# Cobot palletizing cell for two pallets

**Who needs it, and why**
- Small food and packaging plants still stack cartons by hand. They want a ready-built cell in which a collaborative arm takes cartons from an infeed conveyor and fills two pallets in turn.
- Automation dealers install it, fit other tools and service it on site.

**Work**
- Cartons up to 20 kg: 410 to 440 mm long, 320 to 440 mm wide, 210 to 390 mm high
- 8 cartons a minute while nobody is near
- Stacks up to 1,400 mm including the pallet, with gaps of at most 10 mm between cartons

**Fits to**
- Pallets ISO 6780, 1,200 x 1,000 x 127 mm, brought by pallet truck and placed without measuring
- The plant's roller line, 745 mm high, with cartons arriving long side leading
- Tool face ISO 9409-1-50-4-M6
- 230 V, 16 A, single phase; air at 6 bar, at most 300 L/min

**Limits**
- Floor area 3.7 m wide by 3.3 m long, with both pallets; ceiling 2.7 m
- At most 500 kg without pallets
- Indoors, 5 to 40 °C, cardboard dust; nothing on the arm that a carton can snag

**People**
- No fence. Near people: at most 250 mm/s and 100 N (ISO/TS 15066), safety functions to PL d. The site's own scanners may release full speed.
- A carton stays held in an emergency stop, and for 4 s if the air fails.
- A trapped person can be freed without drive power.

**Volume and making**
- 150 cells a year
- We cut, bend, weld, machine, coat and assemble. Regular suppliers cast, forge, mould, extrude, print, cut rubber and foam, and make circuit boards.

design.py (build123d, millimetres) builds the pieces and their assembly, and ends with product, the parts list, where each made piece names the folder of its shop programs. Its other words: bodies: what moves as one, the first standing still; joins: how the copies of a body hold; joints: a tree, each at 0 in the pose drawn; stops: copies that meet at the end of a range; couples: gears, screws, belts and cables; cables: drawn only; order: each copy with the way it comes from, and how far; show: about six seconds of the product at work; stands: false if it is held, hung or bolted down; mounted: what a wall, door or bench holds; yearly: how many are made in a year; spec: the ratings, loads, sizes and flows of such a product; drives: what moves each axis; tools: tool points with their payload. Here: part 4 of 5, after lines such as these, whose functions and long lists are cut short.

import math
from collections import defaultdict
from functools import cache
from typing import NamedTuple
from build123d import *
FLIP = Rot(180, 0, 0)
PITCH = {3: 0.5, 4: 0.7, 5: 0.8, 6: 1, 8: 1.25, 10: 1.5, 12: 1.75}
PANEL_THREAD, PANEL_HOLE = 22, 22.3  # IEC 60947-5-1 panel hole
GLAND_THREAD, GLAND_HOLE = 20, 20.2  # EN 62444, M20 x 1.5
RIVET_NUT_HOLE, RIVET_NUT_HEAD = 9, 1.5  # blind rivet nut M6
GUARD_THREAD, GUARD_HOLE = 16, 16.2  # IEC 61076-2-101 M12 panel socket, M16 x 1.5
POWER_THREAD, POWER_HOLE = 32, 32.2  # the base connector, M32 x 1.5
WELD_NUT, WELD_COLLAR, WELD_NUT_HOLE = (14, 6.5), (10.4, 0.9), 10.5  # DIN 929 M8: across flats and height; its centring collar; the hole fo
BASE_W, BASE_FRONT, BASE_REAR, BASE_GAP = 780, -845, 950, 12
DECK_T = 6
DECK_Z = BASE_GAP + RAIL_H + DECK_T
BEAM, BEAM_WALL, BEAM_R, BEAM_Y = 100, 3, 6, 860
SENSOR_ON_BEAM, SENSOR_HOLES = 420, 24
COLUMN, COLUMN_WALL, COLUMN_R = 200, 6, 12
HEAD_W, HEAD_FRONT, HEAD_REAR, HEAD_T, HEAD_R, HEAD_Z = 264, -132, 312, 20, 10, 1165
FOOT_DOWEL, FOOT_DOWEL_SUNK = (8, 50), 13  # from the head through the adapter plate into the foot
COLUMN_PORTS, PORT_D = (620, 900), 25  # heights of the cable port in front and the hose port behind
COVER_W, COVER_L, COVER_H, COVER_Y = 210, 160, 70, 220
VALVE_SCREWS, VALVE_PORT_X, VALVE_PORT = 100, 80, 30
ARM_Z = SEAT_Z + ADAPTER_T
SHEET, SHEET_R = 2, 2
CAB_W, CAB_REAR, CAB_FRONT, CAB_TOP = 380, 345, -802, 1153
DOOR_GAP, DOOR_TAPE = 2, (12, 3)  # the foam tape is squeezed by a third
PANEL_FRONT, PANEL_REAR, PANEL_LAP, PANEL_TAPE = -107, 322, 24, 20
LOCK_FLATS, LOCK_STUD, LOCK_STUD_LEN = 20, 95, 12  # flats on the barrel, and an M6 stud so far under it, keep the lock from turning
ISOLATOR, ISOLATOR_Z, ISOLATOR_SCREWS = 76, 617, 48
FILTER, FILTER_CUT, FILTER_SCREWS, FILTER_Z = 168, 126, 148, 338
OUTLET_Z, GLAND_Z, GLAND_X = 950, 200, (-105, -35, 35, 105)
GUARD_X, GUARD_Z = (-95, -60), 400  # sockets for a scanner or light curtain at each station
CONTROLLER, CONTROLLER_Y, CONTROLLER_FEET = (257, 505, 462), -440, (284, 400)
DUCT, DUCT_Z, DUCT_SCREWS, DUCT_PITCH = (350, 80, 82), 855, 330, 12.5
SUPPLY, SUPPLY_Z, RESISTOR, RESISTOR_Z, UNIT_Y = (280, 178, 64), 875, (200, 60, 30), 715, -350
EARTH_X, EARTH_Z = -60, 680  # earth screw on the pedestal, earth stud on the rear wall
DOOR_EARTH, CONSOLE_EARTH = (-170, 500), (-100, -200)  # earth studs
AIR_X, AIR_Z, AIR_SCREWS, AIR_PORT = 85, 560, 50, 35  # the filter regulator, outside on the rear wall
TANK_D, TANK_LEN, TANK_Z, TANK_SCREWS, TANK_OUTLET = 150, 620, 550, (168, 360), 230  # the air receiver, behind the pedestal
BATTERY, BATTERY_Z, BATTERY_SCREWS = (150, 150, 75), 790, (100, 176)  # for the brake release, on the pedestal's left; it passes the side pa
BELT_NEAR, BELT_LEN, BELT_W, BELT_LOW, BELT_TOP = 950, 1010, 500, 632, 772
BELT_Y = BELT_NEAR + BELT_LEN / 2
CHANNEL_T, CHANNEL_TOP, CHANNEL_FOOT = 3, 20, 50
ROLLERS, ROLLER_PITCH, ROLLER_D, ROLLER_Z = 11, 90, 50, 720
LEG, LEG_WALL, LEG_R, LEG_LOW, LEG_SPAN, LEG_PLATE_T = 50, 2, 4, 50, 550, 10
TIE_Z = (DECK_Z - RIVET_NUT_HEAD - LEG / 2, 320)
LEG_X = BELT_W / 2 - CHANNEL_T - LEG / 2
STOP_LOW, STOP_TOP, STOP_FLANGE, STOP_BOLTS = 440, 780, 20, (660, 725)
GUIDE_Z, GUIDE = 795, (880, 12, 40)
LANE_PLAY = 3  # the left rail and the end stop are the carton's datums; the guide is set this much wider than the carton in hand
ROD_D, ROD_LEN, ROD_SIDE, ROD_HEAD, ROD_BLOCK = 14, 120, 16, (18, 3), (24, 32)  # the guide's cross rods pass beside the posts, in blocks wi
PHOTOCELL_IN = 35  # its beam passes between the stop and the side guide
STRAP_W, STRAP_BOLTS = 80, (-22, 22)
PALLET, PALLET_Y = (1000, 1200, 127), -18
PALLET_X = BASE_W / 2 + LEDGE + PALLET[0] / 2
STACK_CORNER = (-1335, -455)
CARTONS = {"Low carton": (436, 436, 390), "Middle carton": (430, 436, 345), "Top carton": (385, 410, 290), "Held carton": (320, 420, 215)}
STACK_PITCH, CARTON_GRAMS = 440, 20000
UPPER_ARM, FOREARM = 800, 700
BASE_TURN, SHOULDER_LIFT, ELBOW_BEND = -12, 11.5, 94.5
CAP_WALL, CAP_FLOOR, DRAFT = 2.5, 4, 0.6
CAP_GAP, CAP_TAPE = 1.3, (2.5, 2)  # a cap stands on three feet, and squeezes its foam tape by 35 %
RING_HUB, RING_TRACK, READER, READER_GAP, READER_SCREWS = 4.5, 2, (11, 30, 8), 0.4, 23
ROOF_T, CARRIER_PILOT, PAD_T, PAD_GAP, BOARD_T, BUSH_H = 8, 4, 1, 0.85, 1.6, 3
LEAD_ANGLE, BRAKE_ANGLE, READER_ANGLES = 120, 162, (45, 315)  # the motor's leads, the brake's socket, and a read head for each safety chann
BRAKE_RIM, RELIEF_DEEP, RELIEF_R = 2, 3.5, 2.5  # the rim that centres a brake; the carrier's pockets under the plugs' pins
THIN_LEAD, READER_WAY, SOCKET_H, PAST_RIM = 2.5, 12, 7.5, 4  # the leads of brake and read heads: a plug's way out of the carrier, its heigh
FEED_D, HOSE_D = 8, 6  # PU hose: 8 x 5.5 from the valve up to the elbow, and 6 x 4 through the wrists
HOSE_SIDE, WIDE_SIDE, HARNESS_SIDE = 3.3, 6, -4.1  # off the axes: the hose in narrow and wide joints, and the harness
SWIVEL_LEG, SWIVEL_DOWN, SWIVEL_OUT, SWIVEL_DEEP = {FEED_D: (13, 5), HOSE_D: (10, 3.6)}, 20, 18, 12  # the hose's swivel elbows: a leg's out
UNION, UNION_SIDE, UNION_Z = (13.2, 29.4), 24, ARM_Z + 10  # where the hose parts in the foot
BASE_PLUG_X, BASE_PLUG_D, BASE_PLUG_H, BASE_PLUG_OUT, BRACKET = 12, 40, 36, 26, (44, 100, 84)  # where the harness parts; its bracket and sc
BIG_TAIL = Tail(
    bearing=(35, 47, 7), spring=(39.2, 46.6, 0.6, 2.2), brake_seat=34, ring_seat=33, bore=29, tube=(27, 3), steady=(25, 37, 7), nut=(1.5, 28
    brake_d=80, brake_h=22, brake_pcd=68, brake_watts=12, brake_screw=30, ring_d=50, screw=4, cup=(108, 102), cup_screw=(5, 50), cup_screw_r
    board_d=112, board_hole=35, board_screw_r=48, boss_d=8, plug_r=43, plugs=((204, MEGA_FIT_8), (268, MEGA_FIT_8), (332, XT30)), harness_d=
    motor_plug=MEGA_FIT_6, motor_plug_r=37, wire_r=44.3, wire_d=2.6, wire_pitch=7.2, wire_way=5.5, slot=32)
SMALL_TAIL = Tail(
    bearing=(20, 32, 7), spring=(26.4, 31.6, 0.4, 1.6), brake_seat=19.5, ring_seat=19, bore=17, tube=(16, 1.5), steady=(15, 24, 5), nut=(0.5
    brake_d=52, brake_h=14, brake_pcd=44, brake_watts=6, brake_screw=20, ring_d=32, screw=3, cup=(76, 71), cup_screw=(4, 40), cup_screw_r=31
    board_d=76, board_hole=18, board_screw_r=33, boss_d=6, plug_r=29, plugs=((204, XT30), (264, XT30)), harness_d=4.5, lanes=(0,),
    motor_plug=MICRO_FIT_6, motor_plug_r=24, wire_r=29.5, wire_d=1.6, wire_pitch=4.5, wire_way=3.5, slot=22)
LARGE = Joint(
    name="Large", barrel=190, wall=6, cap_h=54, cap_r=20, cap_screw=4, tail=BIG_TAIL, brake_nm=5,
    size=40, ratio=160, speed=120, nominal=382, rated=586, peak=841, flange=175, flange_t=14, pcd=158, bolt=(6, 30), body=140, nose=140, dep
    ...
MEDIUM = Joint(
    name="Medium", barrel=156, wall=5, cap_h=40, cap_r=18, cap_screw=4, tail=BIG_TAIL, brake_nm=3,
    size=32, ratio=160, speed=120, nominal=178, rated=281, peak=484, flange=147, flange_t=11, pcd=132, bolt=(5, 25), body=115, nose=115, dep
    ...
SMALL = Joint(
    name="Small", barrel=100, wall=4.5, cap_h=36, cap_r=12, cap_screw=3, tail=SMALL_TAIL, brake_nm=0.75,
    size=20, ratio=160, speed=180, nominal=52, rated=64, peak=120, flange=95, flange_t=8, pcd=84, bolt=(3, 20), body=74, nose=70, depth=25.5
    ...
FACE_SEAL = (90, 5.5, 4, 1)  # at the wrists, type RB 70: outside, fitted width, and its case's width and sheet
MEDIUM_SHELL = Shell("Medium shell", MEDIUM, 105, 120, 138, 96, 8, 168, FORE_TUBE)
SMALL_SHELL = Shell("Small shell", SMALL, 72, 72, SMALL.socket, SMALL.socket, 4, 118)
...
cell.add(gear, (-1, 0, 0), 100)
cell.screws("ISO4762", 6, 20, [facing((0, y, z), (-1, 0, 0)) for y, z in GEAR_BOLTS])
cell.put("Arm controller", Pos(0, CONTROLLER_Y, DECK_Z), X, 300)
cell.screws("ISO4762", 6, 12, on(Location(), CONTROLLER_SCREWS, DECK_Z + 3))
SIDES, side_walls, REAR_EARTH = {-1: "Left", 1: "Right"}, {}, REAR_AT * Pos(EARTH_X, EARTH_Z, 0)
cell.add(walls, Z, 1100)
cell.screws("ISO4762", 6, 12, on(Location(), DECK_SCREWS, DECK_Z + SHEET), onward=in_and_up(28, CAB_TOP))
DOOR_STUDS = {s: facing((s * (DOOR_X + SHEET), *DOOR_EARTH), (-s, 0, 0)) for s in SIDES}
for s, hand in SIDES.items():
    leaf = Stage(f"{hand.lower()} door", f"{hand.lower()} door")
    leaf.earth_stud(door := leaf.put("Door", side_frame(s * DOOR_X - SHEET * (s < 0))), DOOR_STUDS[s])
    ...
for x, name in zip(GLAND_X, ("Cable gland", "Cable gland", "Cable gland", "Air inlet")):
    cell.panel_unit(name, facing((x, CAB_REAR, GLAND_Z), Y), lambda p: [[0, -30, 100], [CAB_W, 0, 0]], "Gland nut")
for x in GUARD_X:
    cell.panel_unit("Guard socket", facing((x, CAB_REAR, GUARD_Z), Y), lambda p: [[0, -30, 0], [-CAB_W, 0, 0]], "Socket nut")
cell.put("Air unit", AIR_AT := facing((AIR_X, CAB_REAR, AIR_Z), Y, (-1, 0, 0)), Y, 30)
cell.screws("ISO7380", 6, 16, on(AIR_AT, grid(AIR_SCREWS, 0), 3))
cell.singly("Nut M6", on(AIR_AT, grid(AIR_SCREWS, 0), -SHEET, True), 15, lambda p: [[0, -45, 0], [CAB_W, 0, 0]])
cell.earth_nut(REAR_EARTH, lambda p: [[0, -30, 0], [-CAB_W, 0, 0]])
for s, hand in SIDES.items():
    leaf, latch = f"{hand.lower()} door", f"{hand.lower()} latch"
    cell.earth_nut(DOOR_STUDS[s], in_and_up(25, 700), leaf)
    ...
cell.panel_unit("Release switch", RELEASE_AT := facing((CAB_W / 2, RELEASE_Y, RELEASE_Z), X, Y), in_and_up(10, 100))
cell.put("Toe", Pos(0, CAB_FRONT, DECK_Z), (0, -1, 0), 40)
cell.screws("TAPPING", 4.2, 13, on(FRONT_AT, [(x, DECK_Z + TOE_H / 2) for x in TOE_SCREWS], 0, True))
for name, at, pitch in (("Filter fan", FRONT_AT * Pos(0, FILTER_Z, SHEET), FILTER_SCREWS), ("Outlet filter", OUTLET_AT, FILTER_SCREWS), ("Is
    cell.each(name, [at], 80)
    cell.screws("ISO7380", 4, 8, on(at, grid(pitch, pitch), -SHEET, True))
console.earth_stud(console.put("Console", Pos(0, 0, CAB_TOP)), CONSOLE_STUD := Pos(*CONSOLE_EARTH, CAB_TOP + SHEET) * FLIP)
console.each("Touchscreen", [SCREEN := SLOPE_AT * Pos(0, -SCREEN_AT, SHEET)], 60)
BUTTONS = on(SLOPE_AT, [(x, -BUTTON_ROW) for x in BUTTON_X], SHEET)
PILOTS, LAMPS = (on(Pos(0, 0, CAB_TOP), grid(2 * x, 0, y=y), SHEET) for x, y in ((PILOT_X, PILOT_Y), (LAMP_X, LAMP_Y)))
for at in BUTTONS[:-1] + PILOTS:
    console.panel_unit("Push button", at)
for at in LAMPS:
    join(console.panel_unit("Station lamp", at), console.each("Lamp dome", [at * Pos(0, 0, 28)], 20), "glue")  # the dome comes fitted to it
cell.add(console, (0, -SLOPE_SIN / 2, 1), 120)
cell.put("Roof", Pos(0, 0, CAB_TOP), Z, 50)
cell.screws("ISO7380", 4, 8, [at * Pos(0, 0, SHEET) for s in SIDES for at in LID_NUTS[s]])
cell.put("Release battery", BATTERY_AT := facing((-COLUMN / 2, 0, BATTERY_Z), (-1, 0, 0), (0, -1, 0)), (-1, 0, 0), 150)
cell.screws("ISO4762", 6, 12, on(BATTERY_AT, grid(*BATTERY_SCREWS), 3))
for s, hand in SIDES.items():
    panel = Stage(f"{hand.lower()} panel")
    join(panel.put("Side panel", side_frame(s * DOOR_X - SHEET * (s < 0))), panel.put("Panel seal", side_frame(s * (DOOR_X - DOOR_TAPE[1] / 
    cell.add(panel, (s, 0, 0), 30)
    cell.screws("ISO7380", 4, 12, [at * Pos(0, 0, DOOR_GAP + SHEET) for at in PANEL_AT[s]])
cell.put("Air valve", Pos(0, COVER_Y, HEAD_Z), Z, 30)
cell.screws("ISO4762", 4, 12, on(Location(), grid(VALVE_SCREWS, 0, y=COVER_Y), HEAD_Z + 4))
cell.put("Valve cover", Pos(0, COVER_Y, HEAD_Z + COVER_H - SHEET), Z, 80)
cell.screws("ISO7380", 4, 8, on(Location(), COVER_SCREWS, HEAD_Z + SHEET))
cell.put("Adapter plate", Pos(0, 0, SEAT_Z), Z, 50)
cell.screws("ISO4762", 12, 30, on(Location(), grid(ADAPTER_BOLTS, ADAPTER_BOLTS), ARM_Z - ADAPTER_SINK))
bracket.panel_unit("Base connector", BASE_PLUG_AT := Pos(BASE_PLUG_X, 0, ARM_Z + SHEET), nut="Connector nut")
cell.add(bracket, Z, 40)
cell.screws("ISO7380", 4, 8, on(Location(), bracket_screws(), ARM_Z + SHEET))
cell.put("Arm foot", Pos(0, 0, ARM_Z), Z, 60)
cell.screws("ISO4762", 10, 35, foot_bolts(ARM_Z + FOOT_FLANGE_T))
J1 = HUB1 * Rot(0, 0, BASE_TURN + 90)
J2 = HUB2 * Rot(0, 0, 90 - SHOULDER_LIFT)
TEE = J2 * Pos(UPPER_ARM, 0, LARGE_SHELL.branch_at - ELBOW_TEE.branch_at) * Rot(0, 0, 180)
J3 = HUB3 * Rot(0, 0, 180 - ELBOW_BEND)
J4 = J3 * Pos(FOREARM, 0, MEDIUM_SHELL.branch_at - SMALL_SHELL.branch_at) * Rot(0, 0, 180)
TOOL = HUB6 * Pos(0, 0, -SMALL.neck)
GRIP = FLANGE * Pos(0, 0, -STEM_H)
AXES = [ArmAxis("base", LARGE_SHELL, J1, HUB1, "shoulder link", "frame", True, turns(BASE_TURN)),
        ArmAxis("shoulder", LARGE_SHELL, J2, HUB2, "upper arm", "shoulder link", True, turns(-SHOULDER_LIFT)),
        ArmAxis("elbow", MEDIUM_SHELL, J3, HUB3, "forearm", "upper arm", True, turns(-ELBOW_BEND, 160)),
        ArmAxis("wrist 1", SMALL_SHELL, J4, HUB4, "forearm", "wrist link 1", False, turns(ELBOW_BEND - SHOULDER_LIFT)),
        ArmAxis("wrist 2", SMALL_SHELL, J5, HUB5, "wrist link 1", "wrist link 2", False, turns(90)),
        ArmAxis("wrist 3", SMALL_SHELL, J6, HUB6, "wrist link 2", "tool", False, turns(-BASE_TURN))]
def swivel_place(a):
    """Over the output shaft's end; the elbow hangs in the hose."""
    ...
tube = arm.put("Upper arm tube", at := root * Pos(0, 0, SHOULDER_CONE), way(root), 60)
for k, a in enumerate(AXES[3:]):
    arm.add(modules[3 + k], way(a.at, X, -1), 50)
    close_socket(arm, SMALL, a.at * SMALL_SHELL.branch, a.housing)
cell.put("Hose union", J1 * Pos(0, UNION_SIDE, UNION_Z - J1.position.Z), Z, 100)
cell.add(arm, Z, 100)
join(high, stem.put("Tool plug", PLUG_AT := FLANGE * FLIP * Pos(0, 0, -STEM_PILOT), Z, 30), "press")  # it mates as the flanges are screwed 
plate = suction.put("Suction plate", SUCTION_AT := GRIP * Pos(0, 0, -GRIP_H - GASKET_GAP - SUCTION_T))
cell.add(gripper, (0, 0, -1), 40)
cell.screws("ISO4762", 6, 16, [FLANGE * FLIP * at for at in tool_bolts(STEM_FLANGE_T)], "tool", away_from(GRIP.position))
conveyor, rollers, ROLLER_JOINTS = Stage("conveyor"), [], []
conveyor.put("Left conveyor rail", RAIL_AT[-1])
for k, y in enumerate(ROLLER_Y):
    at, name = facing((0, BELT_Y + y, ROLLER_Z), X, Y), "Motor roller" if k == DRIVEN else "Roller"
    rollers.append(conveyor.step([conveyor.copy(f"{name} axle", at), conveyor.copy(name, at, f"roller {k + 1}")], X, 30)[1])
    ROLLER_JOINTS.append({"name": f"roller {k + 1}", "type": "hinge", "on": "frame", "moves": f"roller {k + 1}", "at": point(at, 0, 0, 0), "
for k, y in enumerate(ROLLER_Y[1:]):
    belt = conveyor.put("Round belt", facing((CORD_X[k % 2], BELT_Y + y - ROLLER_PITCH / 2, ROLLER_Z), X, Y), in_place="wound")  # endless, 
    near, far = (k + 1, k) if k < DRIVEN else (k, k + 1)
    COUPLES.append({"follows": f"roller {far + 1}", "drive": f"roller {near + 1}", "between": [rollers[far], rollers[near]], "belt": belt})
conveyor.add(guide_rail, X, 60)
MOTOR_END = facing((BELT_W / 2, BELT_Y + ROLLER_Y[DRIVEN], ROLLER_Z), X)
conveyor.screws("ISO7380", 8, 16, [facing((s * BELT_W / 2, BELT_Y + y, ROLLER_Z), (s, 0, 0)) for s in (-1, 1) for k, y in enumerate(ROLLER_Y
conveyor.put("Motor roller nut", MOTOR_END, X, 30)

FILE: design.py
conveyor.put("Side guide", at := facing((GUIDE_X + GUIDE[1] / 2, BELT_Y, GUIDE_Z), Z, Y), (-1, 0, 0), 30, "guide")
conveyor.sunk((6, 20), [h._replace(at=at * h.at) for h in GUIDE_HOLES], "guide")
conveyor.put("End stop", facing((0, BELT_NEAR - CHANNEL_T, 0), Y, (-1, 0, 0)), (0, -1, 0), 40)
bolts = [facing((s * BELT_W / 2, BELT_NEAR + STOP_BOLT_IN, z), (s, 0, 0)) for s in (-1, 1) for z in STOP_BOLTS]
conveyor.screws("ISO7380", 6, 16, bolts)
conveyor.singly("Nut M6", [at * Pos(0, 0, -2 * CHANNEL_T) * FLIP for at in bolts], 15, in_and_up(CHANNEL_FOOT, 200))
conveyor.put("Photo sensor", PHOTOCELL := Pos(BELT_W / 2 + PHOTOCELL_OUT, BELT_NEAR + PHOTOCELL_IN, BELT_TOP) * Rot(0, 0, 90), Z, 20)
conveyor.screws("ISO4762", 3, 16, on(PHOTOCELL, grid(SENSOR_HOLES, 0), 12))
for y, _ in grid(LEG_SPAN, 0, BELT_Y):
    stand, middle = Stage(f"stand at {y:g}"), (BELT_LOW + LEG_LOW) / 2
    legs = [stand.put("Conveyor leg", facing((-LEG_X, y, middle), X, Z))]
    ties = [stand.put("Conveyor tie", Pos(0, y, z), X, 30) for z in TIE_Z]
    legs.append(stand.put("Conveyor leg", facing((LEG_X, y, middle), X, Z), X, 30))
    for leg, x in zip(legs, (-LEG_X, LEG_X)):
        join(leg, ties, "weld")
    for leg, x in zip(legs, (-LEG_X, LEG_X)):
        join(leg, stand.each("Leg plate", [Pos(x, y, BELT_LOW - LEG_PLATE_T), Pos(x, y, LEG_LOW + LEG_PLATE_T) * FLIP], 20), "weld")
    if y < BELT_Y:
        join(ties[0], stand.each("Rivet nut M6", on(Location(), [(x, y) for x in STRAP_BOLTS], DECK_Z - RIVET_NUT_HEAD), 30), "crimp")
    for x in (-LEG_X, LEG_X):
        foot = Stage(f"foot at {x:g}, {y:g}")
        foot.put("Levelling foot", Pos(x, y, 0))
        foot.put("Nut M10", Pos(x, y, LEG_LOW) * FLIP, Z, 70)  # locks the height
        stand.add(foot, (0, 0, -1), 70)
    conveyor.add(stand, (0, 0, -1), 30)
    conveyor.screws("ISO4762", 10, 16, on(Location(), grid(2 * LEG_X, 0, y=y), BELT_LOW + CHANNEL_T))
cell.add(conveyor, Y, 200)
cell.put("Docking strap", Pos(0, 0, DECK_Z), Z, 30)
for y, length in ((STRAP_NEAR, 12), (STRAP_FAR, 25)):
    cell.screws("ISO4762", 6, length, on(Location(), [(x, y) for x in STRAP_BOLTS], DECK_Z + DECK_T))

# ---- Pallets and cartons
LOAD_JOINTS = []


def set_down(name, at, body, under, come, travel):
    """A pallet or a carton: it only lies there, and is taken away the way it came."""
    cell.put(name, at, come, travel, body)
    LOAD_JOINTS.append({"name": body, "type": "slide", "on": under, "moves": body, "at": point(at, 0, 0, 0), "axis": list(come), "range": [0, travel], "loose": True})
    return body


pallets = [set_down("Pallet", Pos(s * PALLET_X, PALLET_Y, 0), f"{hand.lower()} pallet", "frame", (0, -1, 0), 1500) for s, hand in SIDES.items()]
under, z = dict.fromkeys(((0, 0), (1, 0), (0, 1), (1, 1)), pallets[0]), PALLET[2]
for name, count in (("Low carton", 4), ("Middle carton", 3), ("Top carton", 1)):
    w, l, h = CARTONS[name]
    for n, (i, k) in enumerate(list(under)[:count], 1):
        at = Pos(STACK_CORNER[0] + i * STACK_PITCH + w / 2, STACK_CORNER[1] + k * STACK_PITCH + l / 2, z)
        under[i, k] = set_down(name, at, f"{name.lower()} {n}", under[i, k], Z, 500)
    z += h
cell.put("Held carton", LOAD := SUCTION_AT * Pos(0, 0, -FOAM_T - CARTONS["Held carton"][2]), (0, 0, -1), 50, "tool")


# ======== Cables and hoses
# 230 V 16 A: mains lead, isolator, breaker, filter and terminals, then the drive supply, the control supply and the arm controller.
#   The earth core goes to the terminals, and from there a lead each to the pedestal, the rear wall, the console and the two doors.
# 48 V 62 A, from the drive supply, which limits its current to that and shuts down on a short. All that follows bears 62 A for good: on 16 mm2,
#   arm breaker C63, two contactors in series and the terminals; then the base connector (80 A) and, from drive board to drive board up to the
#   elbow, 4 x 2.5 mm2 a pole in two bundles, with four 23 A contacts a pole. From a 15 A fuse on the elbow's board it is 2 x 1.5 mm2. Two CAN
#   pairs and the release core run with it. Its cores are loose PTFE wires that twist in the shafts, each bundle drawn as one cable
#   The arm controller plans each move within 2800 W (58 A), 700 W of them at the wrists; the supply's chopper feeds the braking resistor.
#   Each drive board has a three-phase bridge for its motor (76 A peak at base and shoulder, 44 A at the elbow, 16 A at the wrists, on two wires
#   and contacts a phase), the switches of its 48 V brake and an SPI input for each read head. All leads are plugged on its top, from the cap's
#   side. The last board feeds, through the tool socket, the ejector's node, which ends the first CAN pair and supplies and reads the drop sensor.
# 24 V 10 A, from the control supply to the fuse row: 4 A to the PLC, and by its terminals touchscreen and fan; 4 A to the safety relay, and
#   through its contacts the contactors' coils and the motor roller; 2 A to the safety controller, and by its terminals the guard sockets.
#   In a power cut the control supply draws on the release battery, which it keeps charged.
# Guarding, PL d and category 3: each joint has two channels, each with its own read head, shunt, microcontroller, 3.3 V and CAN pair. The drive's
#   reports through the arm controller; the monitor's pair goes straight to the safety controller, and ends at a resistor in the last plug.
#   From each, the safety controller works out speed, place and, from motor current and the reducer's wind-up, force. It holds the tool to
#   250 mm/s and 100 N (ISO/TS 15066) unless the scanners or light curtains of the site, on the two guard sockets, report that station clear,
#   and it keeps the arm out of the space over the console. Past a limit, or if the channels differ or one is silent, it opens the safety relay.
#   In the joint, either channel alone closes the brake, and the monitor blocks the bridge.
# Stop: the two channels of the emergency stop go to the safety relay, which cuts the motor roller at once, has the safety controller brake the
#   arm, and then drops both contactors. The brakes close, and valve and ejector stay open, so that the carton is kept. Base and shoulder brakes
#   hold 800 N m, the elbow's 480 and the wrists' 120.
# Hand guiding: the console's fourth button, a PLC input, lets the arm be led by hand while the drives bear its weight and the carton's.
# Brake release, to free a person, also in a power cut: a converter makes 48 V from the control supply's 24 V.
#   It passes a 1 A fuse and the key switch, while that is held, to the release core,
#   which feeds logic, gate drivers and brake of each board. The choice of joint goes from the screen through PLC and safety controller to the
#   monitors, and the drive's channel follows its monitor while the arm controller is dead. Only the joint that is chosen on the screen opens, and only while its monitor enables
#   the bridge, whose low side shorts the windings against a fall: with 0.9, 0.48 and 0.16 N m per root watt, the loaded tool could sink by
#   55 mm/s at most. The monitor closes the brake above 3 deg/s, and as soon as the joint has sunk by 0.2 deg (6 mm at the tool): the arm can
#   be swung aside or lifted, but not dropped.
# Air, 6 bar and 240 L/min: filter regulator, inlet, receiver, valve, and a hose through the hollow joints with a swivel elbow in each, which
#   leaves the ejector 3 bar. If the supply fails, the receiver's non-return valve shuts and it feeds the ejector for 5 s, while the carton is
#   set down; if a hose fails, the ejector's non-return valves shut the chambers.
CABLES, DUCT_LEADS, GREY_LEAD, POWER_LEAD, EARTH_LEAD, HOSE = [], [], "grey rubber", "black rubber", "green rubber", "blue rubber"


def cable(d, finish, *corners):
    """Straight runs between corners, each a point of the frame or (body, point), with bends of a little over three diameters."""
    bodies, spots = zip(*((c[0], Vector(c[1])) if isinstance(c[0], str) else ("frame", Vector(c)) for c in corners))
    runs = [b - a for a, b in zip(spots, spots[1:])]
    ways = [run.normalized() for run in runs]
    through = [(bodies[0], spots[0], ways[0])]
    for body, spot, before, after in zip(bodies[1:], spots[1:], ways, ways[1:]):
        back = 3.05 * d * math.tan(math.radians(before.get_angle(after)) / 2)
        bend = [(spot - before * back, before), (spot + after * back, after)] if back > d / 2 else [(spot, (before + after).normalized())]
        through += [(body, *p) for p in bend if (p[0] - through[-1][1]).length > 1.5]
    through += [(bodies[-1], spots[-1], ways[-1])] * ((spots[-1] - through[-1][1]).length > 0.01)
    CABLES.append({"d": d, "finish": finish, "through": [[body, [round(v, 2) for v in p], [round(v, 3) for v in w]] for body, p, w in through]})


def twisted(bodies, start, end, first, last, offset, lane=0):
    """Along a bore, off its axis toward first at the start and toward last at the end; lane."""
    line, first = Axis((0, 0, 0), Vector(end) - Vector(start)), Vector(first)
    angle, aside = first.get_signed_angle(Vector(last), line.direction), first * offset + first.cross(line.direction) * lane
    return [(bodies[k > 1], Vector(start) + (Vector(end) - Vector(start)) * k / 3 + aside.rotate(line, angle * k / 3)) for k in range(4)]


def through_shaft(k, offset, top, lane=0):
    """From the hub of a joint up through its hollow shaft."""
    a, j = AXES[k], AXES[k].shell.joint
    beyond = way({0: J1, 5: TOOL}.get(k) or AXES[k - 1 if a.inboard else k + 1].at, Y)
    return twisted((a.output, a.housing), point(a.at, 0, 0, j.web + 5), point(a.at, 0, 0, j.board - 15), beyond, way(a.at, Y), offset, lane) + [(a.housing, point(a.at, lane, offset, top + lane))]


def to_branch(k, offset, top, lane=0):
    """From under the cap of a joint, down past its board and into its branch."""
    a, j = AXES[k], AXES[k].shell.joint
    x = j.sleeve / 2 + (8 if a.inboard else 3.7)
    return [(a.housing, point(a.at, x + lane, offset, z + lane)) for z in (top, a.shell.branch_at)]


def between(k, offset, lane=0):
    """From joint k to the next: round the corner in the elbow tee, or along the forearm."""
    if k == 1:
        return [("upper arm", point(TEE, -lane, -offset, ELBOW_TEE.branch_at + lane))]
    ends = point(J3 * MEDIUM_SHELL.branch, 0, 0, 40), point(J4 * SMALL_SHELL.branch, 0, 0, 40)
    return twisted(("forearm", "forearm"), *ends, way(J3, Y), way(J4, Y), offset) if k == 2 else []


def to_plug(k, plug, top, lane=0):
    """Bundles that come up the shaft enter their plug side by side, over its outer row, so that each has room for its bend."""
    a, spot = AXES[k], (lane, 0) if plug else (abs(lane), lane)
    at = a.at * board_plugs(a.shell.joint.tail)[plug]
    return [(a.housing, point(at, *spot, z)) for z in (top + lane, a.shell.joint.board + BOARD_T)]


def round_rim(a, d, rim, socket, height, *start):
    """A lead that leaves the carrier, rises past the board's rim and arches down into its socket, where a finger reaches it."""
    face = a.shell.joint.board + BOARD_T
    arch = face + height + 3.1 * d
    ends = [Pos(at.position.X, at.position.Y, z) for at, z in ((rim, arch), (socket, arch), (socket, face))]
    cable(d, POWER_LEAD, *((a.housing, point(a.at * at, 0, 0, 0)) for at in (*start, rim, *ends)))


def terminal(device, side, dy, x, lane):
    """From a terminal on top of a DIN device (side 1) or under it, out to a lane."""
    y, z, h = DEVICE_AT[device]
    if abs(lane - DUCT_Z) < DUCT[1] / 2:
        DUCT_LEADS.append((y + dy, -side))
    return [(x, y + dy, z + side * h / 2), (x, y + dy, lane)]


def link(d, finish, start, *rest):
    cable(d, finish, *start, *rest[:-1], *rest[-1][::-1])


def behind(at, depth=30, lane=35):
    return [point(at, 0, 0, -depth), point(at, 0, 0, -depth - lane)]


def from_gland(k, dx, d):
    """From the deck behind the cabinet in through a gland."""
    x = GLAND_X[k] + dx
    return [(x, CAB_REAR + 190, DECK_Z + d / 2 + 0.5), (x, CAB_REAR + 90, GLAND_Z), (x, CAB_REAR - 45 - 4 * d, GLAND_Z)]


def from_floor(x):
    """A supply line, from the floor behind the base onto the deck."""
    return [(x, BASE_REAR + y, z + 5.5) for y, z in ((150, 0), (50, 0), (50, DECK_Z))]


def down_stem(side, port):
    """From the back of the tool plug to the ejector."""
    return [("tool", p) for p in (point(PLUG_AT, 0, -side, PLUG_LEN), point(PLUG_AT, 0, -side, 40), point(GRIP, 0, port, 40), point(GRIP, 0, port, -GRIP_PAD))]


def at_socket(side):
    return [("tool", point(TOOL, 0, side, -TOOL_FLOOR))]


def swivel_port(k, below):
    """The floor of a swivel elbow's socket."""
    return [(AXES[k].housing, point(swivel_place(AXES[k]), *((0, 0, SWIVEL_DEEP - SWIVEL_DOWN) if below else (SWIVEL_OUT - SWIVEL_DEEP, 0, 0))))]


def hose_way(k, below):
    """From a swivel elbow down through its shaft, or across the board into the branch."""
    a = AXES[k]
    side, top = WIDE_SIDE if a.inboard else HOSE_SIDE, (a.at.inverse() * swivel_place(a)).position.Z
    return swivel_port(k, below) + (through_shaft(k, side, top)[-2::-1] if below else to_branch(k, side, top))


ROW, FUSES, RELAY, GUARD, PLC = (f"{name}-1" for name, _ in DIN_ROWS[1])

for a in AXES:
    j, t = a.shell.joint, a.shell.joint.tail
    rim, plug, low, (brake, *sockets) = t.board_d / 2 + PAST_RIM, t.motor_plug, j.back + BRAKE_RIM + 4, board_sockets(t)
    for phase in (-1, 0, 1):
        for row in (-1, 1):
            y, pin = phase * t.wire_pitch + row * (t.wire_d + 0.1) / 2, lead_side(t.motor_plug_r + row * plug.pitch / 2, phase * plug.pitch)
            round_rim(a, t.wire_d, lead_side(rim, y, low + rim - t.wire_r), pin, plug.height + (row < 0) * (t.wire_d + 0.4),
                      lead_side(t.wire_r, y, j.stack_z + j.stack + j.winding), lead_side(t.wire_r, y, low))
    y, z = t.slot / 2 - THIN_LEAD, j.brake_top - 4
    round_rim(a, THIN_LEAD, lead_side(rim, y, z), brake, SOCKET_H, lead_side(math.sqrt(t.brake_d ** 2 / 4 - y * y), y, z))
    z = j.roof - ROOF_T - READER[2] / 2
    for reader, outside, socket in zip(reader_places(t, z), at_angles(rim, READER_ANGLES, z), sockets):
        round_rim(a, THIN_LEAD, outside, socket, SOCKET_H, reader * Pos(READER[0] / 2, 0))
ARCH = [s.seam + s.joint.cap_h - CAP_WALL - 1 - s.joint.tail.harness_d / 2 - s.joint.tail.lanes[-1] for s in (a.shell for a in AXES)]  # the harness turns clear of the cap's roof
for lane in BIG_TAIL.lanes:
    z, aside = COLUMN_PORTS[0] + lane, lane * math.sqrt(0.5)
    cable(BIG_TAIL.harness_d, POWER_LEAD, *terminal(ROW, -1, 30 + aside, aside - 30, z), (0, -150, z), (0, -80, z), (BASE_PLUG_X, -lane, z), point(BASE_PLUG_AT, 0, -lane, -12))
    # A loop in the foot winds as the base turns
    slack = [(BASE_PLUG_X, -BASE_PLUG_OUT), (BASE_PLUG_X, -66), (-45, -48), (-66, 15), (-18, 64), (50, 45), point(J1, lane, HARNESS_SIDE, 0)[:2]]
    cable(BIG_TAIL.harness_d, POWER_LEAD, *((x, y, ARM_Z + SHEET + BASE_PLUG_H + lane + 6 * max(0, k - 1)) for k, (x, y) in enumerate(slack)),
          *through_shaft(0, HARNESS_SIDE, ARCH[0], lane), *to_plug(0, 0, ARCH[0], lane))
    for k in (0, 1):
        cable(BIG_TAIL.harness_d, POWER_LEAD, *to_plug(k, 1, ARCH[k], lane)[::-1], *to_branch(k, HARNESS_SIDE, ARCH[k], lane), *between(k, HARNESS_SIDE, lane),
              *through_shaft(k + 1, HARNESS_SIDE, ARCH[k + 1], -lane), *to_plug(k + 1, 0, ARCH[k + 1], -lane))
for k in (2, 3, 4):
    leave = to_plug(k, 2, ARCH[k])[::-1] + to_branch(k, HARNESS_SIDE, ARCH[k]) if k == 2 else to_plug(k, 0, ARCH[k])[::-1] + through_shaft(k, HARNESS_SIDE, ARCH[k])[::-1]
    cable(SMALL_TAIL.harness_d, POWER_LEAD, *leave, *between(k, HARNESS_SIDE), *to_branch(k + 1, HARNESS_SIDE, ARCH[k + 1])[::-1], *to_plug(k + 1, 1, ARCH[k + 1]))
cable(SMALL_TAIL.harness_d, POWER_LEAD, *to_plug(5, 0, ARCH[5])[::-1], *through_shaft(5, HARNESS_SIDE, ARCH[5])[::-1], *at_socket(HARNESS_SIDE))
cable(SMALL_TAIL.harness_d, POWER_LEAD, *down_stem(HARNESS_SIDE, EJECTOR_PORTS[1]))
cable(3, GREY_LEAD, *(("tool", point(GRIP, *p)) for p in ((DROP_AT[0], EJECTOR[1] / 2, -22), (DROP_AT[0], DROP_AT[1] - 8, -22))))

# ---- Air
VALVE_Z, AIR_Y, TANK_Y = HEAD_Z + 25, CAB_REAR + AIR_PORT, (COLUMN + TANK_D) / 2 + 3
cable(10, HOSE, *from_floor(160), (160, AIR_Y + 60, DECK_Z + 5.5), (160, AIR_Y, 300), (160, AIR_Y, AIR_Z), (AIR_X + 15, AIR_Y, AIR_Z))
cable(10, HOSE, (AIR_X - 15, AIR_Y, AIR_Z), (20, AIR_Y, AIR_Z), (20, AIR_Y, 400), (GLAND_X[3], AIR_Y + 25, 290), (GLAND_X[3], AIR_Y + 25, GLAND_Z), (GLAND_X[3], CAB_REAR + 15, GLAND_Z))
cable(10, HOSE, (GLAND_X[3], CAB_REAR - 25, GLAND_Z), (GLAND_X[3], TANK_Y, GLAND_Z), (0, TANK_Y, GLAND_Z), (0, TANK_Y, TANK_Z - TANK_LEN / 2))
cable(10, HOSE, (-TANK_D / 2, TANK_Y, TANK_Z + TANK_OUTLET), (-120, TANK_Y, TANK_Z + TANK_OUTLET), (-120, TANK_Y, 880), (-VALVE_PORT_X, COVER_Y, 1000), (-VALVE_PORT_X, COVER_Y, VALVE_Z),
      (-42, COVER_Y, VALVE_Z))
cable(FEED_D, HOSE, (42, COVER_Y, VALVE_Z), (VALVE_PORT_X, COVER_Y, VALVE_Z), (VALVE_PORT_X, COVER_Y, COLUMN_PORTS[1]), (0, 150, COLUMN_PORTS[1]), (0, 80, COLUMN_PORTS[1]),
      (-30, -75, COLUMN_PORTS[1]), (-75, 0, 980), *(point(J1, 0, UNION_SIDE, z - J1.position.Z) for z in (1050, ARM_Z, UNION_Z + UNION[1] / 2, ARM_Z + 55)),
      point(J1, 0, WIDE_SIDE, ARM_Z + 92 - J1.position.Z), *hose_way(0, True)[::-1])
for k in range(5):
    cable(FEED_D if k < 2 else HOSE_D, HOSE, *hose_way(k, k > 2), *between(k, WIDE_SIDE), *hose_way(k + 1, k < 2)[::-1])
cable(HOSE_D, HOSE, *hose_way(5, True), *at_socket(HOSE_SIDE))
cable(HOSE_D, HOSE, *down_stem(HOSE_SIDE, EJECTOR_PORTS[0]))

# ---- In the cabinet: power
ISOLATOR_Y, SIDE_LANE, BACK_LANE = CAB_FRONT + 60, -145, 50
CONTROLLER_TOP, SUPPLY_LOW, RESISTOR_TOP = DECK_Z + CONTROLLER[2], SUPPLY_Z - SUPPLY[1] / 2, RESISTOR_Z + RESISTOR[1] / 2
cable(10, POWER_LEAD, *from_floor(GLAND_X[0]), *from_gland(0, 0, 10), (SIDE_LANE, 170, GLAND_Z), (SIDE_LANE, -620, GLAND_Z), (SIDE_LANE, -620, ISOLATOR_Z), (-10, -620, ISOLATOR_Z),
      (-10, ISOLATOR_Y, ISOLATOR_Z))
link(8, POWER_LEAD, [(10, ISOLATOR_Y, ISOLATOR_Z), (10, -670, ISOLATOR_Z), (10, -670, 700), (-30, -620, 880)], terminal("Breaker-1", -1, 0, -30, 880))
link(8, POWER_LEAD, terminal("Breaker-1", 1, 0, -30, 1060), terminal("Mains filter-1", 1, 0, -30, 1060))
link(8, POWER_LEAD, terminal("Mains filter-1", -1, 0, -30, 865), terminal(ROW, 1, -32, -30, 865))
link(7, POWER_LEAD, terminal(ROW, 1, -22, -14, 880), terminal("Control supply-1", -1, -15, -14, 880))
link(8, POWER_LEAD, terminal(ROW, -1, -32, -14, 615), (BACK_LANE, -242, 615), [(BACK_LANE, -242, SUPPLY_LOW)])
cable(7, POWER_LEAD, *terminal(ROW, -1, -20, -28, CONTROLLER_TOP))
link(8, POWER_LEAD, [(BACK_LANE, -240, SUPPLY_Z + SUPPLY[1] / 2), (BACK_LANE, -240, 1090)], terminal("Arm breaker-1", 1, 0, -30, 1090))
link(8, POWER_LEAD, terminal("Arm breaker-1", -1, -8, -44, 882), terminal("Contactor-1", -1, -14, -44, 882))
link(8, POWER_LEAD, terminal("Contactor-1", 1, 0, -50, 1050), terminal("Contactor-2", 1, 0, -50, 1050))
link(8, POWER_LEAD, terminal("Contactor-2", -1, 0, -52, 845), terminal(ROW, 1, 28, -29, 845))
link(8, POWER_LEAD, terminal(ROW, -1, 24, -14, 603), [(BACK_LANE, -222, SUPPLY_LOW), (BACK_LANE, -222, 603)])
link(4, EARTH_LEAD, terminal(ROW, -1, 36, -14, EARTH_Z), (EARTH_X, -150, EARTH_Z), [(EARTH_X, -COLUMN / 2 - 6, EARTH_Z)])
link(4, EARTH_LEAD, terminal(ROW, -1, 20, -30, 660), (-135, -190, 660), (-135, 200, 660), [(EARTH_X, CAB_REAR - 12, EARTH_Z), (EARTH_X, 270, EARTH_Z)])
link(4, EARTH_LEAD, terminal(ROW, 1, 12, -12, 825), (-12, -150, 825), (-100, -150, 860), (-100, -200, 1000), [point(CONSOLE_STUD, 0, 0, z) for z in (12, 60)])
for k, (s, hand) in enumerate(SIDES.items()):
    door, stud = f"{hand.lower()} door", DOOR_STUDS[s]
    loop = [(door, point(stud, 0, 0, 12)), (door, point(stud, 0, 0, 36)), (door, Vector(point(stud, 0, 0, 36)) - Vector(0, 0, 250)), (s * 145, -300, DOOR_EARTH[1] - 250), (s * 145, -300, 638)]
    link(4, EARTH_LEAD, loop, (s * 100, -217 + 10 * k, 638), terminal(ROW, -1, -7 + 10 * k, -30, 638))
cable(5, POWER_LEAD, (18, -420, SUPPLY_LOW), (18, -420, RESISTOR_TOP))

# ---- In the cabinet: brake release, 24 V and signals
cable(5, POWER_LEAD, *terminal("Control supply-1", -1, 0, -40, 856), (-40, -120, 856), (-140, -120, 856), (-140, -BATTERY[0] / 2, 856))
link(3, GREY_LEAD, terminal("Control supply-1", -1, 12, -7, 860), terminal("Release converter-1", -1, -5, -7, 860))
link(3, GREY_LEAD, terminal("Release converter-1", -1, 5, -7, 845), terminal(FUSES, 1, 15, -7, 845))
link(3, GREY_LEAD, terminal(FUSES, 1, 0, -46, 828), (-46, -610, 828), (110, -610, 828), behind(RELEASE_AT, lane=50))
link(3, GREY_LEAD, terminal(FUSES, 1, 20, -7, 825), terminal(ROW, 1, -5, -7, 825))
link(5, GREY_LEAD, terminal("Control supply-1", -1, 15, -21, 850), terminal(FUSES, 1, -15, -21, 850))
for k, (device, dy) in enumerate(((RELAY, -5), (GUARD, 7), (PLC, 55))):
    link(4, GREY_LEAD, terminal(FUSES, -1, 8 * k - 16, -14 - 8 * k, 680 - 8 * k), terminal(device, -1, dy, -14 - 8 * k, 680 - 8 * k))
for device, dy, x in ((ROW, 12, -14), (GUARD, -10, -40), (PLC, 40, -30)):
    cable(5, GREY_LEAD, *terminal(device, -1, dy, x, CONTROLLER_TOP))
link(4, GREY_LEAD, terminal(ROW, -1, -8, -7, 645), terminal(GUARD, -1, -16, -7, 645))
link(4, GREY_LEAD, terminal(RELAY, 1, 0, -36, 828), terminal(GUARD, 1, -8, -36, 828))
link(4, GREY_LEAD, terminal(GUARD, 1, 12, -14, 828), terminal(PLC, 1, 55, -14, 828))
for k, (dy, x) in enumerate(((5, -62), (-5, -70))):
    link(3, GREY_LEAD, terminal(RELAY, 1, dy, x, 860 + 12 * k), terminal(f"Contactor-{k + 1}", -1, 14, -62, 860 + 12 * k))
link(4, GREY_LEAD, terminal(RELAY, 1, 5, -76, 834), (-76, -610, 834), behind(BUTTONS[-1]))
link(4, GREY_LEAD, terminal(PLC, -1, -58, -30, 680), (-30, -715, 680), (-50, -715, FILTER_Z + 50), [(-50, ISOLATOR_Y - 2, FILTER_Z + 50)])
link(6, GREY_LEAD, terminal(PLC, 1, -58, -14, 835), (-14, -590, 835), behind(SCREEN * Pos(-40, -40, 0), 42, 40))
for k, at in enumerate(BUTTONS[:-1]):
    link(3, GREY_LEAD, terminal(PLC, 1, -50 + 5 * k, -44 + 6 * k, 822), (-44 + 6 * k, -620, 822), behind(at))
for k, at in enumerate(PILOTS + LAMPS):
    (x, y, z), lane, side = behind(at)[0], 842 + 6 * k, -130 - 5 * k
    link(3, GREY_LEAD, terminal(PLC, 1, 10 + 8 * k, -52, lane), (-52, -540, lane), (side, -540, lane), (side, -430 + 8 * k, 1000), (side, -430 + 8 * k, 1080), [(x, y, z), (x, y, 1080)])
link(4, GREY_LEAD, terminal(PLC, -1, 25, -45, 645), (-125, -420, 645), (-125, 290, 645), (-VALVE_PORT_X, 290, 1050), (-VALVE_PORT_X, COVER_Y + 10, 1090),
     [(-42, COVER_Y + 10, VALVE_Z + 12), (-VALVE_PORT_X, COVER_Y + 10, VALVE_Z + 12)])

# ---- Out to the pallet sensors, the motor roller
FIELD_Z, MOTOR_Y, MOTOR_X = DECK_Z + 2.5, BELT_Y + ROLLER_Y[DRIVEN], BELT_W / 2 + 35
field = [[point(at, -16, 0, 9), (s * 80, BEAM_Y, FIELD_Z), (GLAND_X[1] + 2.5 * s, BEAM_Y - 80, FIELD_Z), *from_gland(1, 2.5 * s, 4)] for s, at in zip(SIDES, pallet_sensors)]
to_gland = lambda dx: [(GLAND_X[2] + dx, 1000, 200), (GLAND_X[2] + dx, 850, 200), (GLAND_X[2] + dx, 750, FIELD_Z), *from_gland(2, dx, 4)]
field += [[point(MOTOR_END, 0, 0, -CHANNEL_T), (MOTOR_X, MOTOR_Y, ROLLER_Z), (MOTOR_X, MOTOR_Y, 600), (150, MOTOR_Y, 600), (150, 1100, 600), (150, 1100, 200), *to_gland(-2.5)],
          [point(PHOTOCELL, 16, 0, 6), point(PHOTOCELL, 40, 0, 6), point(PHOTOCELL, 40, -30, 6), point(PHOTOCELL, 40, -30, 200 - BELT_TOP), *to_gland(2.5)]]
field += [[(x, CAB_REAR - 15, GUARD_Z), (x, CAB_REAR - 40, GUARD_Z)] for x in GUARD_X]
ends = [(PLC, 0, -45), (PLC, -8, -45), (RELAY, 0, -70), (PLC, -16, -45), (GUARD, 8, -70), (GUARD, -8, -70)]
for k, (outside, (device, dy, depth)) in enumerate(zip(field, ends)):
    (x, y, _), z = outside[-1], 596 + 6 * k
    link(4, GREY_LEAD, outside, (x, y, z), (-115, 270, z), (-115, DEVICE_AT[device][0] + dy, z), terminal(device, -1, dy, depth, z))

REACH = (Rot(0, 0, -BASE_TURN) * LOAD).position
WRIST = (Rot(0, 0, -BASE_TURN) * J4).position


def reach(x, y, z, seconds, turn=0, **more):
    """The joints' values that bring the middle of the carton's underside to x, y, z, with the carton level and turned so far from square."""
    out = math.sqrt(x * x + y * y - REACH.Y ** 2)
    base = (math.degrees(math.atan2(y, x) - math.atan2(REACH.Y, out)) + 90) % 360 - 90 - BASE_TURN
    r, h = out - REACH.X + WRIST.X, z - REACH.Z + WRIST.Z - J2.position.Z
    bend = math.acos((r * r + h * h - UPPER_ARM ** 2 - FOREARM ** 2) / (2 * UPPER_ARM * FOREARM))
    lift = math.atan2(h, r) + math.atan2(FOREARM * math.sin(bend), UPPER_ARM + FOREARM * math.cos(bend))
    shoulder, elbow = SHOULDER_LIFT - math.degrees(lift), ELBOW_BEND - math.degrees(bend)
    move = {"base": base, "shoulder": shoulder, "elbow": elbow, "wrist 1": shoulder - elbow, "wrist 2": 0, "wrist 3": turn - base}
    return {"move": {name: round(v, 2) for name, v in {**move, **{k.replace("_", " "): v for k, v in more.items()}}.items()}, "seconds": seconds}


RIGHT, PICK = tuple(LOAD.position)[:2], ((GUIDE_X - INSIDE_W / 2) / 2, BELT_NEAR + (CARTONS["Held carton"][0] + LANE_PLAY) / 2)  # in the lane, at the stop
LEFT = (STACK_CORNER[0] + STACK_PITCH / 2, STACK_CORNER[1] + 1.5 * STACK_PITCH + 20)
PICK_Z, STACK_Z = ROLLER_Z + ROLLER_D / 2 + 3, PALLET[2] + CARTONS["Low carton"][2] + CARTONS["Middle carton"][2] + 3
OVER_LANE = GUIDE_Z + GUIDE[2]
SHOW = [reach(*RIGHT, PALLET[2] + 3, 0.5), reach(*RIGHT, 950, 0.8, roller_6=360), reach(*PICK, 950, 0.9, 90, roller_6=900), reach(*PICK, OVER_LANE, 0.2, 90),
        reach(*PICK, PICK_Z, 0.3, 90), reach(*PICK, OVER_LANE, 0.2, 90), reach(*PICK, 1100, 0.4, 90, wrist_2=15), reach(*LEFT, 1100, 0.9, roller_6=1440), reach(*LEFT, STACK_Z, 0.4), reach(*LEFT, 1100, 0.4),
        reach(*RIGHT, 1100, 1.5), reach(*RIGHT, LOAD.position.Z, 0.7)]


# ======== What each piece is made of, or sold as
STEEL, SHEET_STEEL, ALLOY, CAST_ALLOY = "mild steel S235", "steel DC01", "aluminium 6061-T6", "aluminium A356"
BLACK, WHITE, CONSOLE_GREY, CONVEYOR_GREY = "#3c3c40 paint", "#ececee paint", "#46464a paint", "#c4c6ca paint"
ARM_WHITE, CAP_GREY, ANODISED = "#e6e6e8 paint", "#8b8b90 plastic", "anodised aluminium"
MADE = {
    "Side rail": (STEEL, BLACK),
    "End rail": (STEEL, BLACK),
    "Cross rail": (STEEL, BLACK),
    "Locator beam": (STEEL, BLACK),
    "Pallet stop": (STEEL, BLACK),
    "Pedestal tube": (STEEL, BLACK),
    "Outrigger": (STEEL, BLACK),
    "Deck": (STEEL, BLACK),
    "Pedestal pad": (STEEL, BLACK),
    "Anchor foot": (STEEL, BLACK),
    "Anchor block": (STEEL, BLACK),
    "Locator flange": (STEEL, BLACK),
    "Pedestal sole": (STEEL, BLACK),
    "Pedestal head": (STEEL, BLACK),
    "Docking strap": (STEEL, BLACK),
    "Adapter plate": (ALLOY, ANODISED),
    "Left wall": (SHEET_STEEL, WHITE),
    "Right wall": (SHEET_STEEL, WHITE),
    "Front wall": (SHEET_STEEL, WHITE),
    "Rear wall": (SHEET_STEEL, WHITE),
    "Roof": (SHEET_STEEL, WHITE),
    "Side panel": (SHEET_STEEL, WHITE),
    "Door": (SHEET_STEEL, WHITE),
    "Valve cover": (SHEET_STEEL, WHITE),
    "Console": (SHEET_STEEL, CONSOLE_GREY),
    "Door stiffener": (STEEL, WHITE),
    "Toe": ("PA12", WHITE),
    "Electrical plate": ("galvanised steel DX51D", "zinc steel"),
    "Connector bracket": ("galvanised steel DX51D", "zinc steel"),
    "Left conveyor rail": (STEEL, CONVEYOR_GREY),
    "Right conveyor rail": (STEEL, CONVEYOR_GREY),
    "End stop": (STEEL, CONVEYOR_GREY),
    "Leg plate": (STEEL, CONVEYOR_GREY),
    "Conveyor leg": (STEEL, CONVEYOR_GREY),
    "Conveyor tie": (STEEL, CONVEYOR_GREY),
    "Side guide": ("aluminium 6063-T6", ANODISED),
    "Arm foot": (ALLOY, ARM_WHITE),
    "Large shell": (CAST_ALLOY, ARM_WHITE),
    "Medium shell": (CAST_ALLOY, ARM_WHITE),
    "Small shell": (CAST_ALLOY, ARM_WHITE),
    "Elbow tee": (CAST_ALLOY, ARM_WHITE),
    "Large cap": ("PC-ABS", CAP_GREY),
    "Large motor housing": (ALLOY, "aluminium"),
    "Large rotor shaft": ("steel C45", "blackened steel"),
    "Large hub": (ALLOY, ANODISED),
    "Large output shaft": ("stainless steel 304", "stainless steel"),
    "Large band": ("rubber NBR", "#d2d3d6 rubber"),
    "Medium cap": ("PC-ABS", CAP_GREY),
    "Medium motor housing": (ALLOY, "aluminium"),
    "Medium rotor shaft": ("steel C45", "blackened steel"),
    "Medium hub": (ALLOY, ANODISED),
    "Medium output shaft": ("stainless steel 304", "stainless steel"),
    "Medium band": ("rubber NBR", "#d2d3d6 rubber"),
    "Small cap": ("PC-ABS", CAP_GREY),
    "Small motor housing": (ALLOY, "aluminium"),
    "Small rotor shaft": ("steel C45", "blackened steel"),
    "Small hub": (ALLOY, ANODISED),
    "Small output shaft": ("stainless steel 304", "stainless steel"),
    "Small band": ("rubber NBR", "#d2d3d6 rubber"),
    "Large board carrier": (ALLOY, "aluminium"),
    "Small board carrier": (ALLOY, "aluminium"),
    "Large thermal pad": ("silicone", "#8fb0cf rubber"),
    "Small thermal pad": ("silicone", "#8fb0cf rubber"),
    "Large drive board": ("FR4", "green"),
    "Small drive board": ("FR4", "green"),
    "Shoulder adapter": (ALLOY, ARM_WHITE),
    "Wrist adapter": (ALLOY, ARM_WHITE),
    "Upper arm tube": (ALLOY, ARM_WHITE),
    "Forearm tube": (ALLOY, ARM_WHITE),
    "Tool flange": (ALLOY, ANODISED),
    "Stem flange": (STEEL, "zinc steel"),
    "Stem tube": (STEEL, "zinc steel"),
    "Gripper body": (ALLOY, "#8d8d92 anodised aluminium"),
    "Gripper gasket": ("rubber EPDM", "black rubber"),
    "Suction plate": ("aluminium 5052-H32", "aluminium"),
    "Foam pad": ("foam", "#55555a foam"),
}


def bought(name, material, finish, grams, threads=(), **more):
    return {"bought": name, "material": material, "finish": finish, "grams": grams, **({"threads": list(threads)} if threads else {}), **more}


def thread(male, d, z0, z1, pitch=None, y=0):
    return {"male": male, "d": d, "pitch": pitch or PITCH[d], "from": [0, y, z0], "to": [0, y, z1]}


def tapped(holes):
    return [{"male": False, "d": h.d, "pitch": PITCH[h.d], "from": point(h.at, 0, 0, 0), "to": point(h.at, 0, 0, -h.depth)} for h in holes]


def joint_parts(j, brake_grams):
    t = j.tail
    reducer = f"strain wave reducer, hollow unit {j.size}, high torque, {j.ratio} to 1, {j.nominal} N m at 2000 rpm, {j.rated} N m on average at most, {j.peak} N m peak, bore {j.bore}"
    motor = f"frameless torque motor {j.stator} x {j.stack}, bore {j.rotor}, {j.torque} N m, wound for 48 V and {j.speed * j.ratio // 6} rpm"
    brake = f"spring-applied hollow-shaft brake {j.brake_nm} N m, 48 V {t.brake_watts} W, {t.brake_d} x {t.brake_h}, disc on a splined hub of bore {t.brake_seat}"
    return {f"{j.name} reducer case": bought(reducer, "alloy steel", "grey steel", j.grams["case"]),
            f"{j.name} reducer output": bought(reducer, "bearing steel", "bright steel", j.grams["output"], tapped(output_threads(j))),
            f"{j.name} reducer input": bought(reducer, "alloy steel", "bright steel", j.grams["input"], tapped(input_threads(j))),
            f"{j.name} motor stator": bought(motor, "laminated silicon steel and potted copper", "copper", j.grams["stator"]),
            f"{j.name} motor rotor": bought(motor, "steel ring with neodymium magnets", "nickel", j.grams["rotor"]),
            f"{j.name} brake": bought(brake, "steel", "zinc steel", brake_grams[0]),
            f"{j.name} brake disc": bought(brake, "steel hub with linings", "black steel", brake_grams[1]),
            f"{j.name} cap seal": bought(f"self-adhesive EPDM foam tape {CAP_TAPE[0]} x {CAP_TAPE[1]}", "foam", "#55555a foam", round(j.barrel / 500, 1))}


def tail_parts(kit, t, bearing, steady, spring, grams):
    (pitch, af, high), seat = t.nut, t.steady[0]
    rings = {f"{kit} {place} {ring} ring": bought(name, "bearing steel", "bright steel", g)
             for place, name in (("bearing", bearing), ("steady", steady)) for ring, g in zip(("inner", "outer"), grams[place])}
    return {**rings, f"{kit} wave washer": bought(spring, "spring steel", "black steel", grams["spring"], flexible=True),
            f"{kit} motor encoder ring": bought(f"magnetic encoder ring {t.ring_d} x {t.ring_seat} on a hub with set screw, 17 bit", "steel with a magnetic track", "black steel",
                                                grams["rings"][0], tapped([ring_thread(t)])),
            f"{kit} output encoder ring": bought(f"magnetic encoder ring {t.ring_d} x {seat}, absolute 19 bit", "steel with a magnetic track", "black steel", grams["rings"][1]),
            f"{kit} encoder reader": bought(f"dual encoder read head for rings of {t.ring_d}, 3.3 V SPI, multi-turn without battery, sheathed lead with plug", "aluminium", "#1c3f8f plastic", 8, tapped(reader_threads())),
            f"{kit} shaft nut": bought(f"thin hexagon nut M{seat} x {pitch}, {af} across flats", "brass", "nickel", grams["nut"], [thread(False, seat, high, 0, pitch)]),
            f"{kit} shaft bush": bought(f"push-on cable bush for tube {seat}", "PA6", "black plastic", round(seat / 45, 1))}


PANEL = [thread(True, PANEL_THREAD, 0, -14, 1)]
HINGE, LOCK = "weld-on lift-off hinge 10 x 60", "swing handle cam lock 30 x 140, with key, double-D barrel and fixing stud M6"
ROLLER = "grooved conveyor roller 50 x 494 with ball bearings"
MOTOR_ROLLER = "motor roller 50 x 494, 24 V 40 W planetary gearmotor with its driver, 2.5 N m, grooved, hollow 11 mm hexagon shaft M12"
GUIDE_HOLDER = f"adjustable side guide bracket with post, clamp block and cross rod {ROD_D} x {ROD_LEN}"
WRIST_SEAL = f"axial face seal type RB, {SMALL.nose} x {FACE_SEAL[0]} x {FACE_SEAL[1]}, NBR lip in a steel case"
COUPLING = "of a keyed, blind-mating hybrid connector 20 mm, one air way for 6 mm tube and five contacts 48 V 5 A"
BOUGHT = {
    **joint_parts(LARGE, (570, 55)), **joint_parts(MEDIUM, (570, 55)), **joint_parts(SMALL, (150, 16)),
    **tail_parts("Large", BIG_TAIL, "ball bearing 6807, 35 x 47 x 7", "BEARING 6805", "wave spring washer for bearing 6204, 46.6 x 39.2 x 0.6, 90 N",
                 dict(bearing=(11, 18), steady=(7, 15), spring=2.3, rings=(36, 25), nut=6)),
    **tail_parts("Small", SMALL_TAIL, "BEARING 6804", "BEARING 6802", "wave spring washer for bearing 6201, 31.6 x 26.4 x 0.4, 50 N",
                 dict(bearing=(6, 12), steady=(2, 5), spring=0.7, rings=(19, 11), nut=2)),
    **{f"{j.name} V-ring": bought(f"V-ring seal, narrow type L, for a seat of {j.nose}, NBR", "rubber NBR", "black rubber", round(j.nose / 7)) for j in (LARGE, MEDIUM)},
    "Small seal case": bought(WRIST_SEAL, "steel", "zinc steel", 31), "Small face seal": bought(WRIST_SEAL, "rubber NBR", "black rubber", 4),
    "Ejector": bought("multi-stage vacuum ejector, 3 bar feed, 670 L/min suction, normally open, with non-return valves, dust filter, release valve, vacuum switch, silencer "
                      "and 48 V CAN node", "PA6-GF30", "black plastic", 260),
    "Drop sensor": bought("diffuse photoelectric sensor 12 mm, 24 V, background suppression, range 1 to 25 mm", "PBT", "yellow plastic", 12),
    "Foot dowel": {"bought": "ISO2338 {}x{}".format(*FOOT_DOWEL)}, "Tool dowel": {"bought": "ISO2338 6x14"},
    "Grommet": bought("open grommet, 25 mm hole, 6 mm wall", "rubber EPDM", "black rubber", 6),
    "Beam plug": bought("tube end plug 100 x 100 x 3", "LDPE", "black plastic", 55),
    "Stem bush": bought("flanged cable bush 16 x 20 x 10", "PA6", "black plastic", 1.4),
    "Hose union": bought("push-in union for 8 mm tube", "PBT", "black plastic", 4),
    "Large swivel elbow": bought("rotary push-in elbow for 8 mm tube, ball bearing, 10 bar", "brass", "nickel", 26),
    "Medium swivel elbow": bought("rotary push-in elbow, reducing from 8 to 6 mm tube, ball bearing, 10 bar", "brass", "nickel", 23),
    "Swivel elbow": bought("rotary push-in elbow for 6 mm tube, ball bearing, 10 bar", "brass", "nickel", 14),
    "Base connector": bought("keyed panel socket M40 with angled plug, 60 V, two contacts of 80 A and six for signals", "zinc", "nickel", 420, [thread(True, POWER_THREAD, 0, -12, 1.5)]),
    "Connector nut": bought("locknut M32 x 1.5", "brass", "nickel", 13, [thread(False, POWER_THREAD, 5, 0, 1.5)]),
    "Tool socket": bought(f"socket {COUPLING}", "PBT", "black plastic", 6), "Tool plug": bought(f"plug {COUPLING}", "PBT", "black plastic", 9),
    **{f"O-ring {bore}": {"bought": f"ORING {bore}x{SEAL_CORD}"} for _, bore in EJECTOR_SEALS},
    "Door seal": bought(f"self-adhesive EPDM foam tape {DOOR_TAPE[0]} x {DOOR_TAPE[1]}", "foam", "black foam", 14),
    "Panel seal": bought(f"self-adhesive EPDM foam tape {PANEL_TAPE} x {DOOR_TAPE[1]}", "foam", "black foam", 22),
    "Head seal": bought("EPDM sealing profile 12 x 9, bonded to a frame", "rubber EPDM", "black rubber", 85),
    "Weld nut M8": bought("hexagon weld nut DIN 929 M8", "steel", "steel", 5.5, [thread(False, 8, WELD_NUT[1] - WELD_COLLAR[1], -WELD_COLLAR[1])]),
    "Rivet nut M6": bought("blind rivet nut M6, flat head, sheet 3-5.5, steel", "steel", "zinc steel", 4.7, [thread(False, 6, -10, -16.5)]),
    "Levelling foot": bought("levelling foot M10 x 75, base 60", "steel", "zinc steel", 120, [thread(True, 10, 100, 24)]),
    "Photo sensor": bought("photoelectric sensor 24 V, background suppression", "ABS", "black plastic", 20),
    "Air unit": bought("filter regulator G3/8 with lockable shut-off valve, gauge, drain and bracket, 10 bar", "aluminium", "grey paint", 450),
    "Air receiver": bought("air receiver 10 L, 11 bar, with non-return valve at its inlet, safety valve and drain", "aluminium", "aluminium", 3200),
    "Air valve": bought("solenoid valve 3/2, normally open, 24 V 3 W, with pressure switch", "aluminium", "aluminium", 380),
    "Arm controller": bought("robot motion controller 230 V 150 W with CAN master and Ethernet", "steel", "#5a5d63 paint", 16000),
    "Drive supply": bought("enclosed power supply 48 V 3000 W, 62 A, with constant-current limit, shut-down on a short and braking chopper", "aluminium", "aluminium", 4000),
    "Braking resistor": bought("braking resistor 1 ohm 200 W, aluminium case", "aluminium", "aluminium", 600),
    "DIN rail": bought("DIN rail 35 x 7.5 x 400", "steel", "zinc steel", 140),
    "Breaker": bought("circuit breaker 2-pole C16, 230 V, for DIN rail clip", "PA6", "white plastic", 220),
    "Arm breaker": bought("DC circuit breaker 2-pole C63, 60 V, for DIN rail clip", "PA6", "white plastic", 240),
    "Fuse row": bought("fuse terminals 60 V with fuses of 4, 4, 2 and 1 A, for DIN rail clip", "PA6", "black plastic", 110),
    "Safety controller": bought("safe motion monitor 24 V, PL d: speed, position and force of six axes on two channels, two guard inputs, for DIN rail clip", "PA6", "yellow plastic", 320),
    "Wiring duct": bought("slotted wiring duct 80 x 80 with cover", "PVC", "grey plastic", 300),
    "Mains filter": bought("mains filter 250 V 16 A, for DIN rail clip", "steel", "zinc steel", 400),
    "Control supply": bought("power supply 24 V 240 W, 10 A, with battery charger and back-up, for DIN rail clip", "aluminium", "aluminium", 1000),
    "Release converter": bought("DC converter 24 V to 48 V, 1 A, for DIN rail clip", "PA6", "grey plastic", 200),
    "Release battery": bought("lead battery module 24 V 3.2 Ah, sealed, with fuse and wall plate", "steel", "grey paint", 3200),
    "Contactor": bought("DC contactor 48 V 63 A, coil 24 V, mirror contacts, for DIN rail clip", "PA6", "grey plastic", 480),
    "PLC": bought("PLC 24 V, 24 inputs, 16 outputs, Ethernet, for DIN rail clip", "ABS", "dark grey plastic", 450),
    "Safety relay": bought("two-channel safety relay 24 V, PL d, contacts 6 A at once and delayed, stop category 1, for DIN rail clip", "PA6", "yellow plastic", 220),
    "Terminal row": bought("terminal blocks 16 mm2, 76 A, with earth terminals, for DIN rail clip", "PA6", "grey plastic", 250),
    "Filter fan": bought("filter fan 24 V 6 W, 60 m3/h, IP54", "ABS", "#c9cace plastic", 550, tapped(back_threads(grid(FILTER_SCREWS, FILTER_SCREWS)))),
    "Outlet filter": bought("outlet filter, IP54", "ABS", "#c9cace plastic", 200, tapped(back_threads(grid(FILTER_SCREWS, FILTER_SCREWS)))),
    "Isolator": bought("rotary isolator switch 2-pole 25 A 250 V, lockable", "PA6", "#a3161c plastic", 190, tapped(back_threads(grid(ISOLATOR_SCREWS, ISOLATOR_SCREWS)))),
    "Touchscreen": bought("touchscreen panel 12.1 inch, 1280 x 800, 24 V 20 W", "glass", "#16408f plastic", 2600, tapped(back_threads(SCREEN_SCREWS, 5))),
    "Push button": bought("lit push button 22 mm, 24 V, 1 NO", "PC", "white plastic", 30, PANEL),

    "Release switch": bought("key switch 22 mm with spring return, key free when off, 1 NO, 60 V DC 2 A", "PA6", "black plastic", 70, PANEL),
    "Emergency stop": bought("emergency stop mushroom switch 24 V for a 22 mm hole, two NC channels", "PA6", "#a3161c plastic", 55, PANEL),
    "Station lamp": bought("dome signal lamp 54 mm, three-colour LED 24 V 2 W", "PC", "black plastic", 70, PANEL),
    "Lamp dome": bought("dome signal lamp 54 mm, three-colour LED 24 V 2 W", "PC", "white plastic", 15),
    "Cable gland": bought("cable gland M20 x 1.5, cable 7 to 13 mm or two of 4 mm, nylon, IP68", "PA6", "black plastic", 13, [thread(True, GLAND_THREAD, 0, -8, 1.5)]),
    "Gland nut": bought("locknut M20 x 1.5", "PA6", "black plastic", 2, [thread(False, GLAND_THREAD, 6, 0, 1.5)]),
    "Guard socket": bought("M12 sensor socket, 8 pins, 30 V 2 A, for a 16 mm hole", "brass", "nickel", 18, [thread(True, GUARD_THREAD, 0, -15, 1.5)]),
    "Socket nut": bought("locknut M16 x 1.5", "brass", "nickel", 3, [thread(False, GUARD_THREAD, 3, 0, 1.5)]),
    "Air inlet": bought("bulkhead push-in union M20 x 1.5, 10 mm tube", "brass", "nickel", 60, [thread(True, GLAND_THREAD, 0, -14, 1.5)]),
    "Panel nut": bought("panel nut M22 x 1", "brass", "nickel", 6, [thread(False, PANEL_THREAD, 4, 0, 1)]),
    "Hinge pin half": bought(HINGE, STEEL, WHITE, 26), "Left hinge leaf": bought(HINGE, STEEL, WHITE, 26), "Right hinge leaf": bought(HINGE, STEEL, WHITE, 26),
    "Lock body": bought(LOCK, "zinc", "#a9a5a2 paint", 110, [*PANEL, thread(True, 6, 0, -LOCK_STUD_LEN, y=-LOCK_STUD)]),
    "Lock handle": bought(LOCK, "zinc", "#a9a5a2 paint", 90), "Lock cam": bought(LOCK, "steel", "zinc steel", 30),
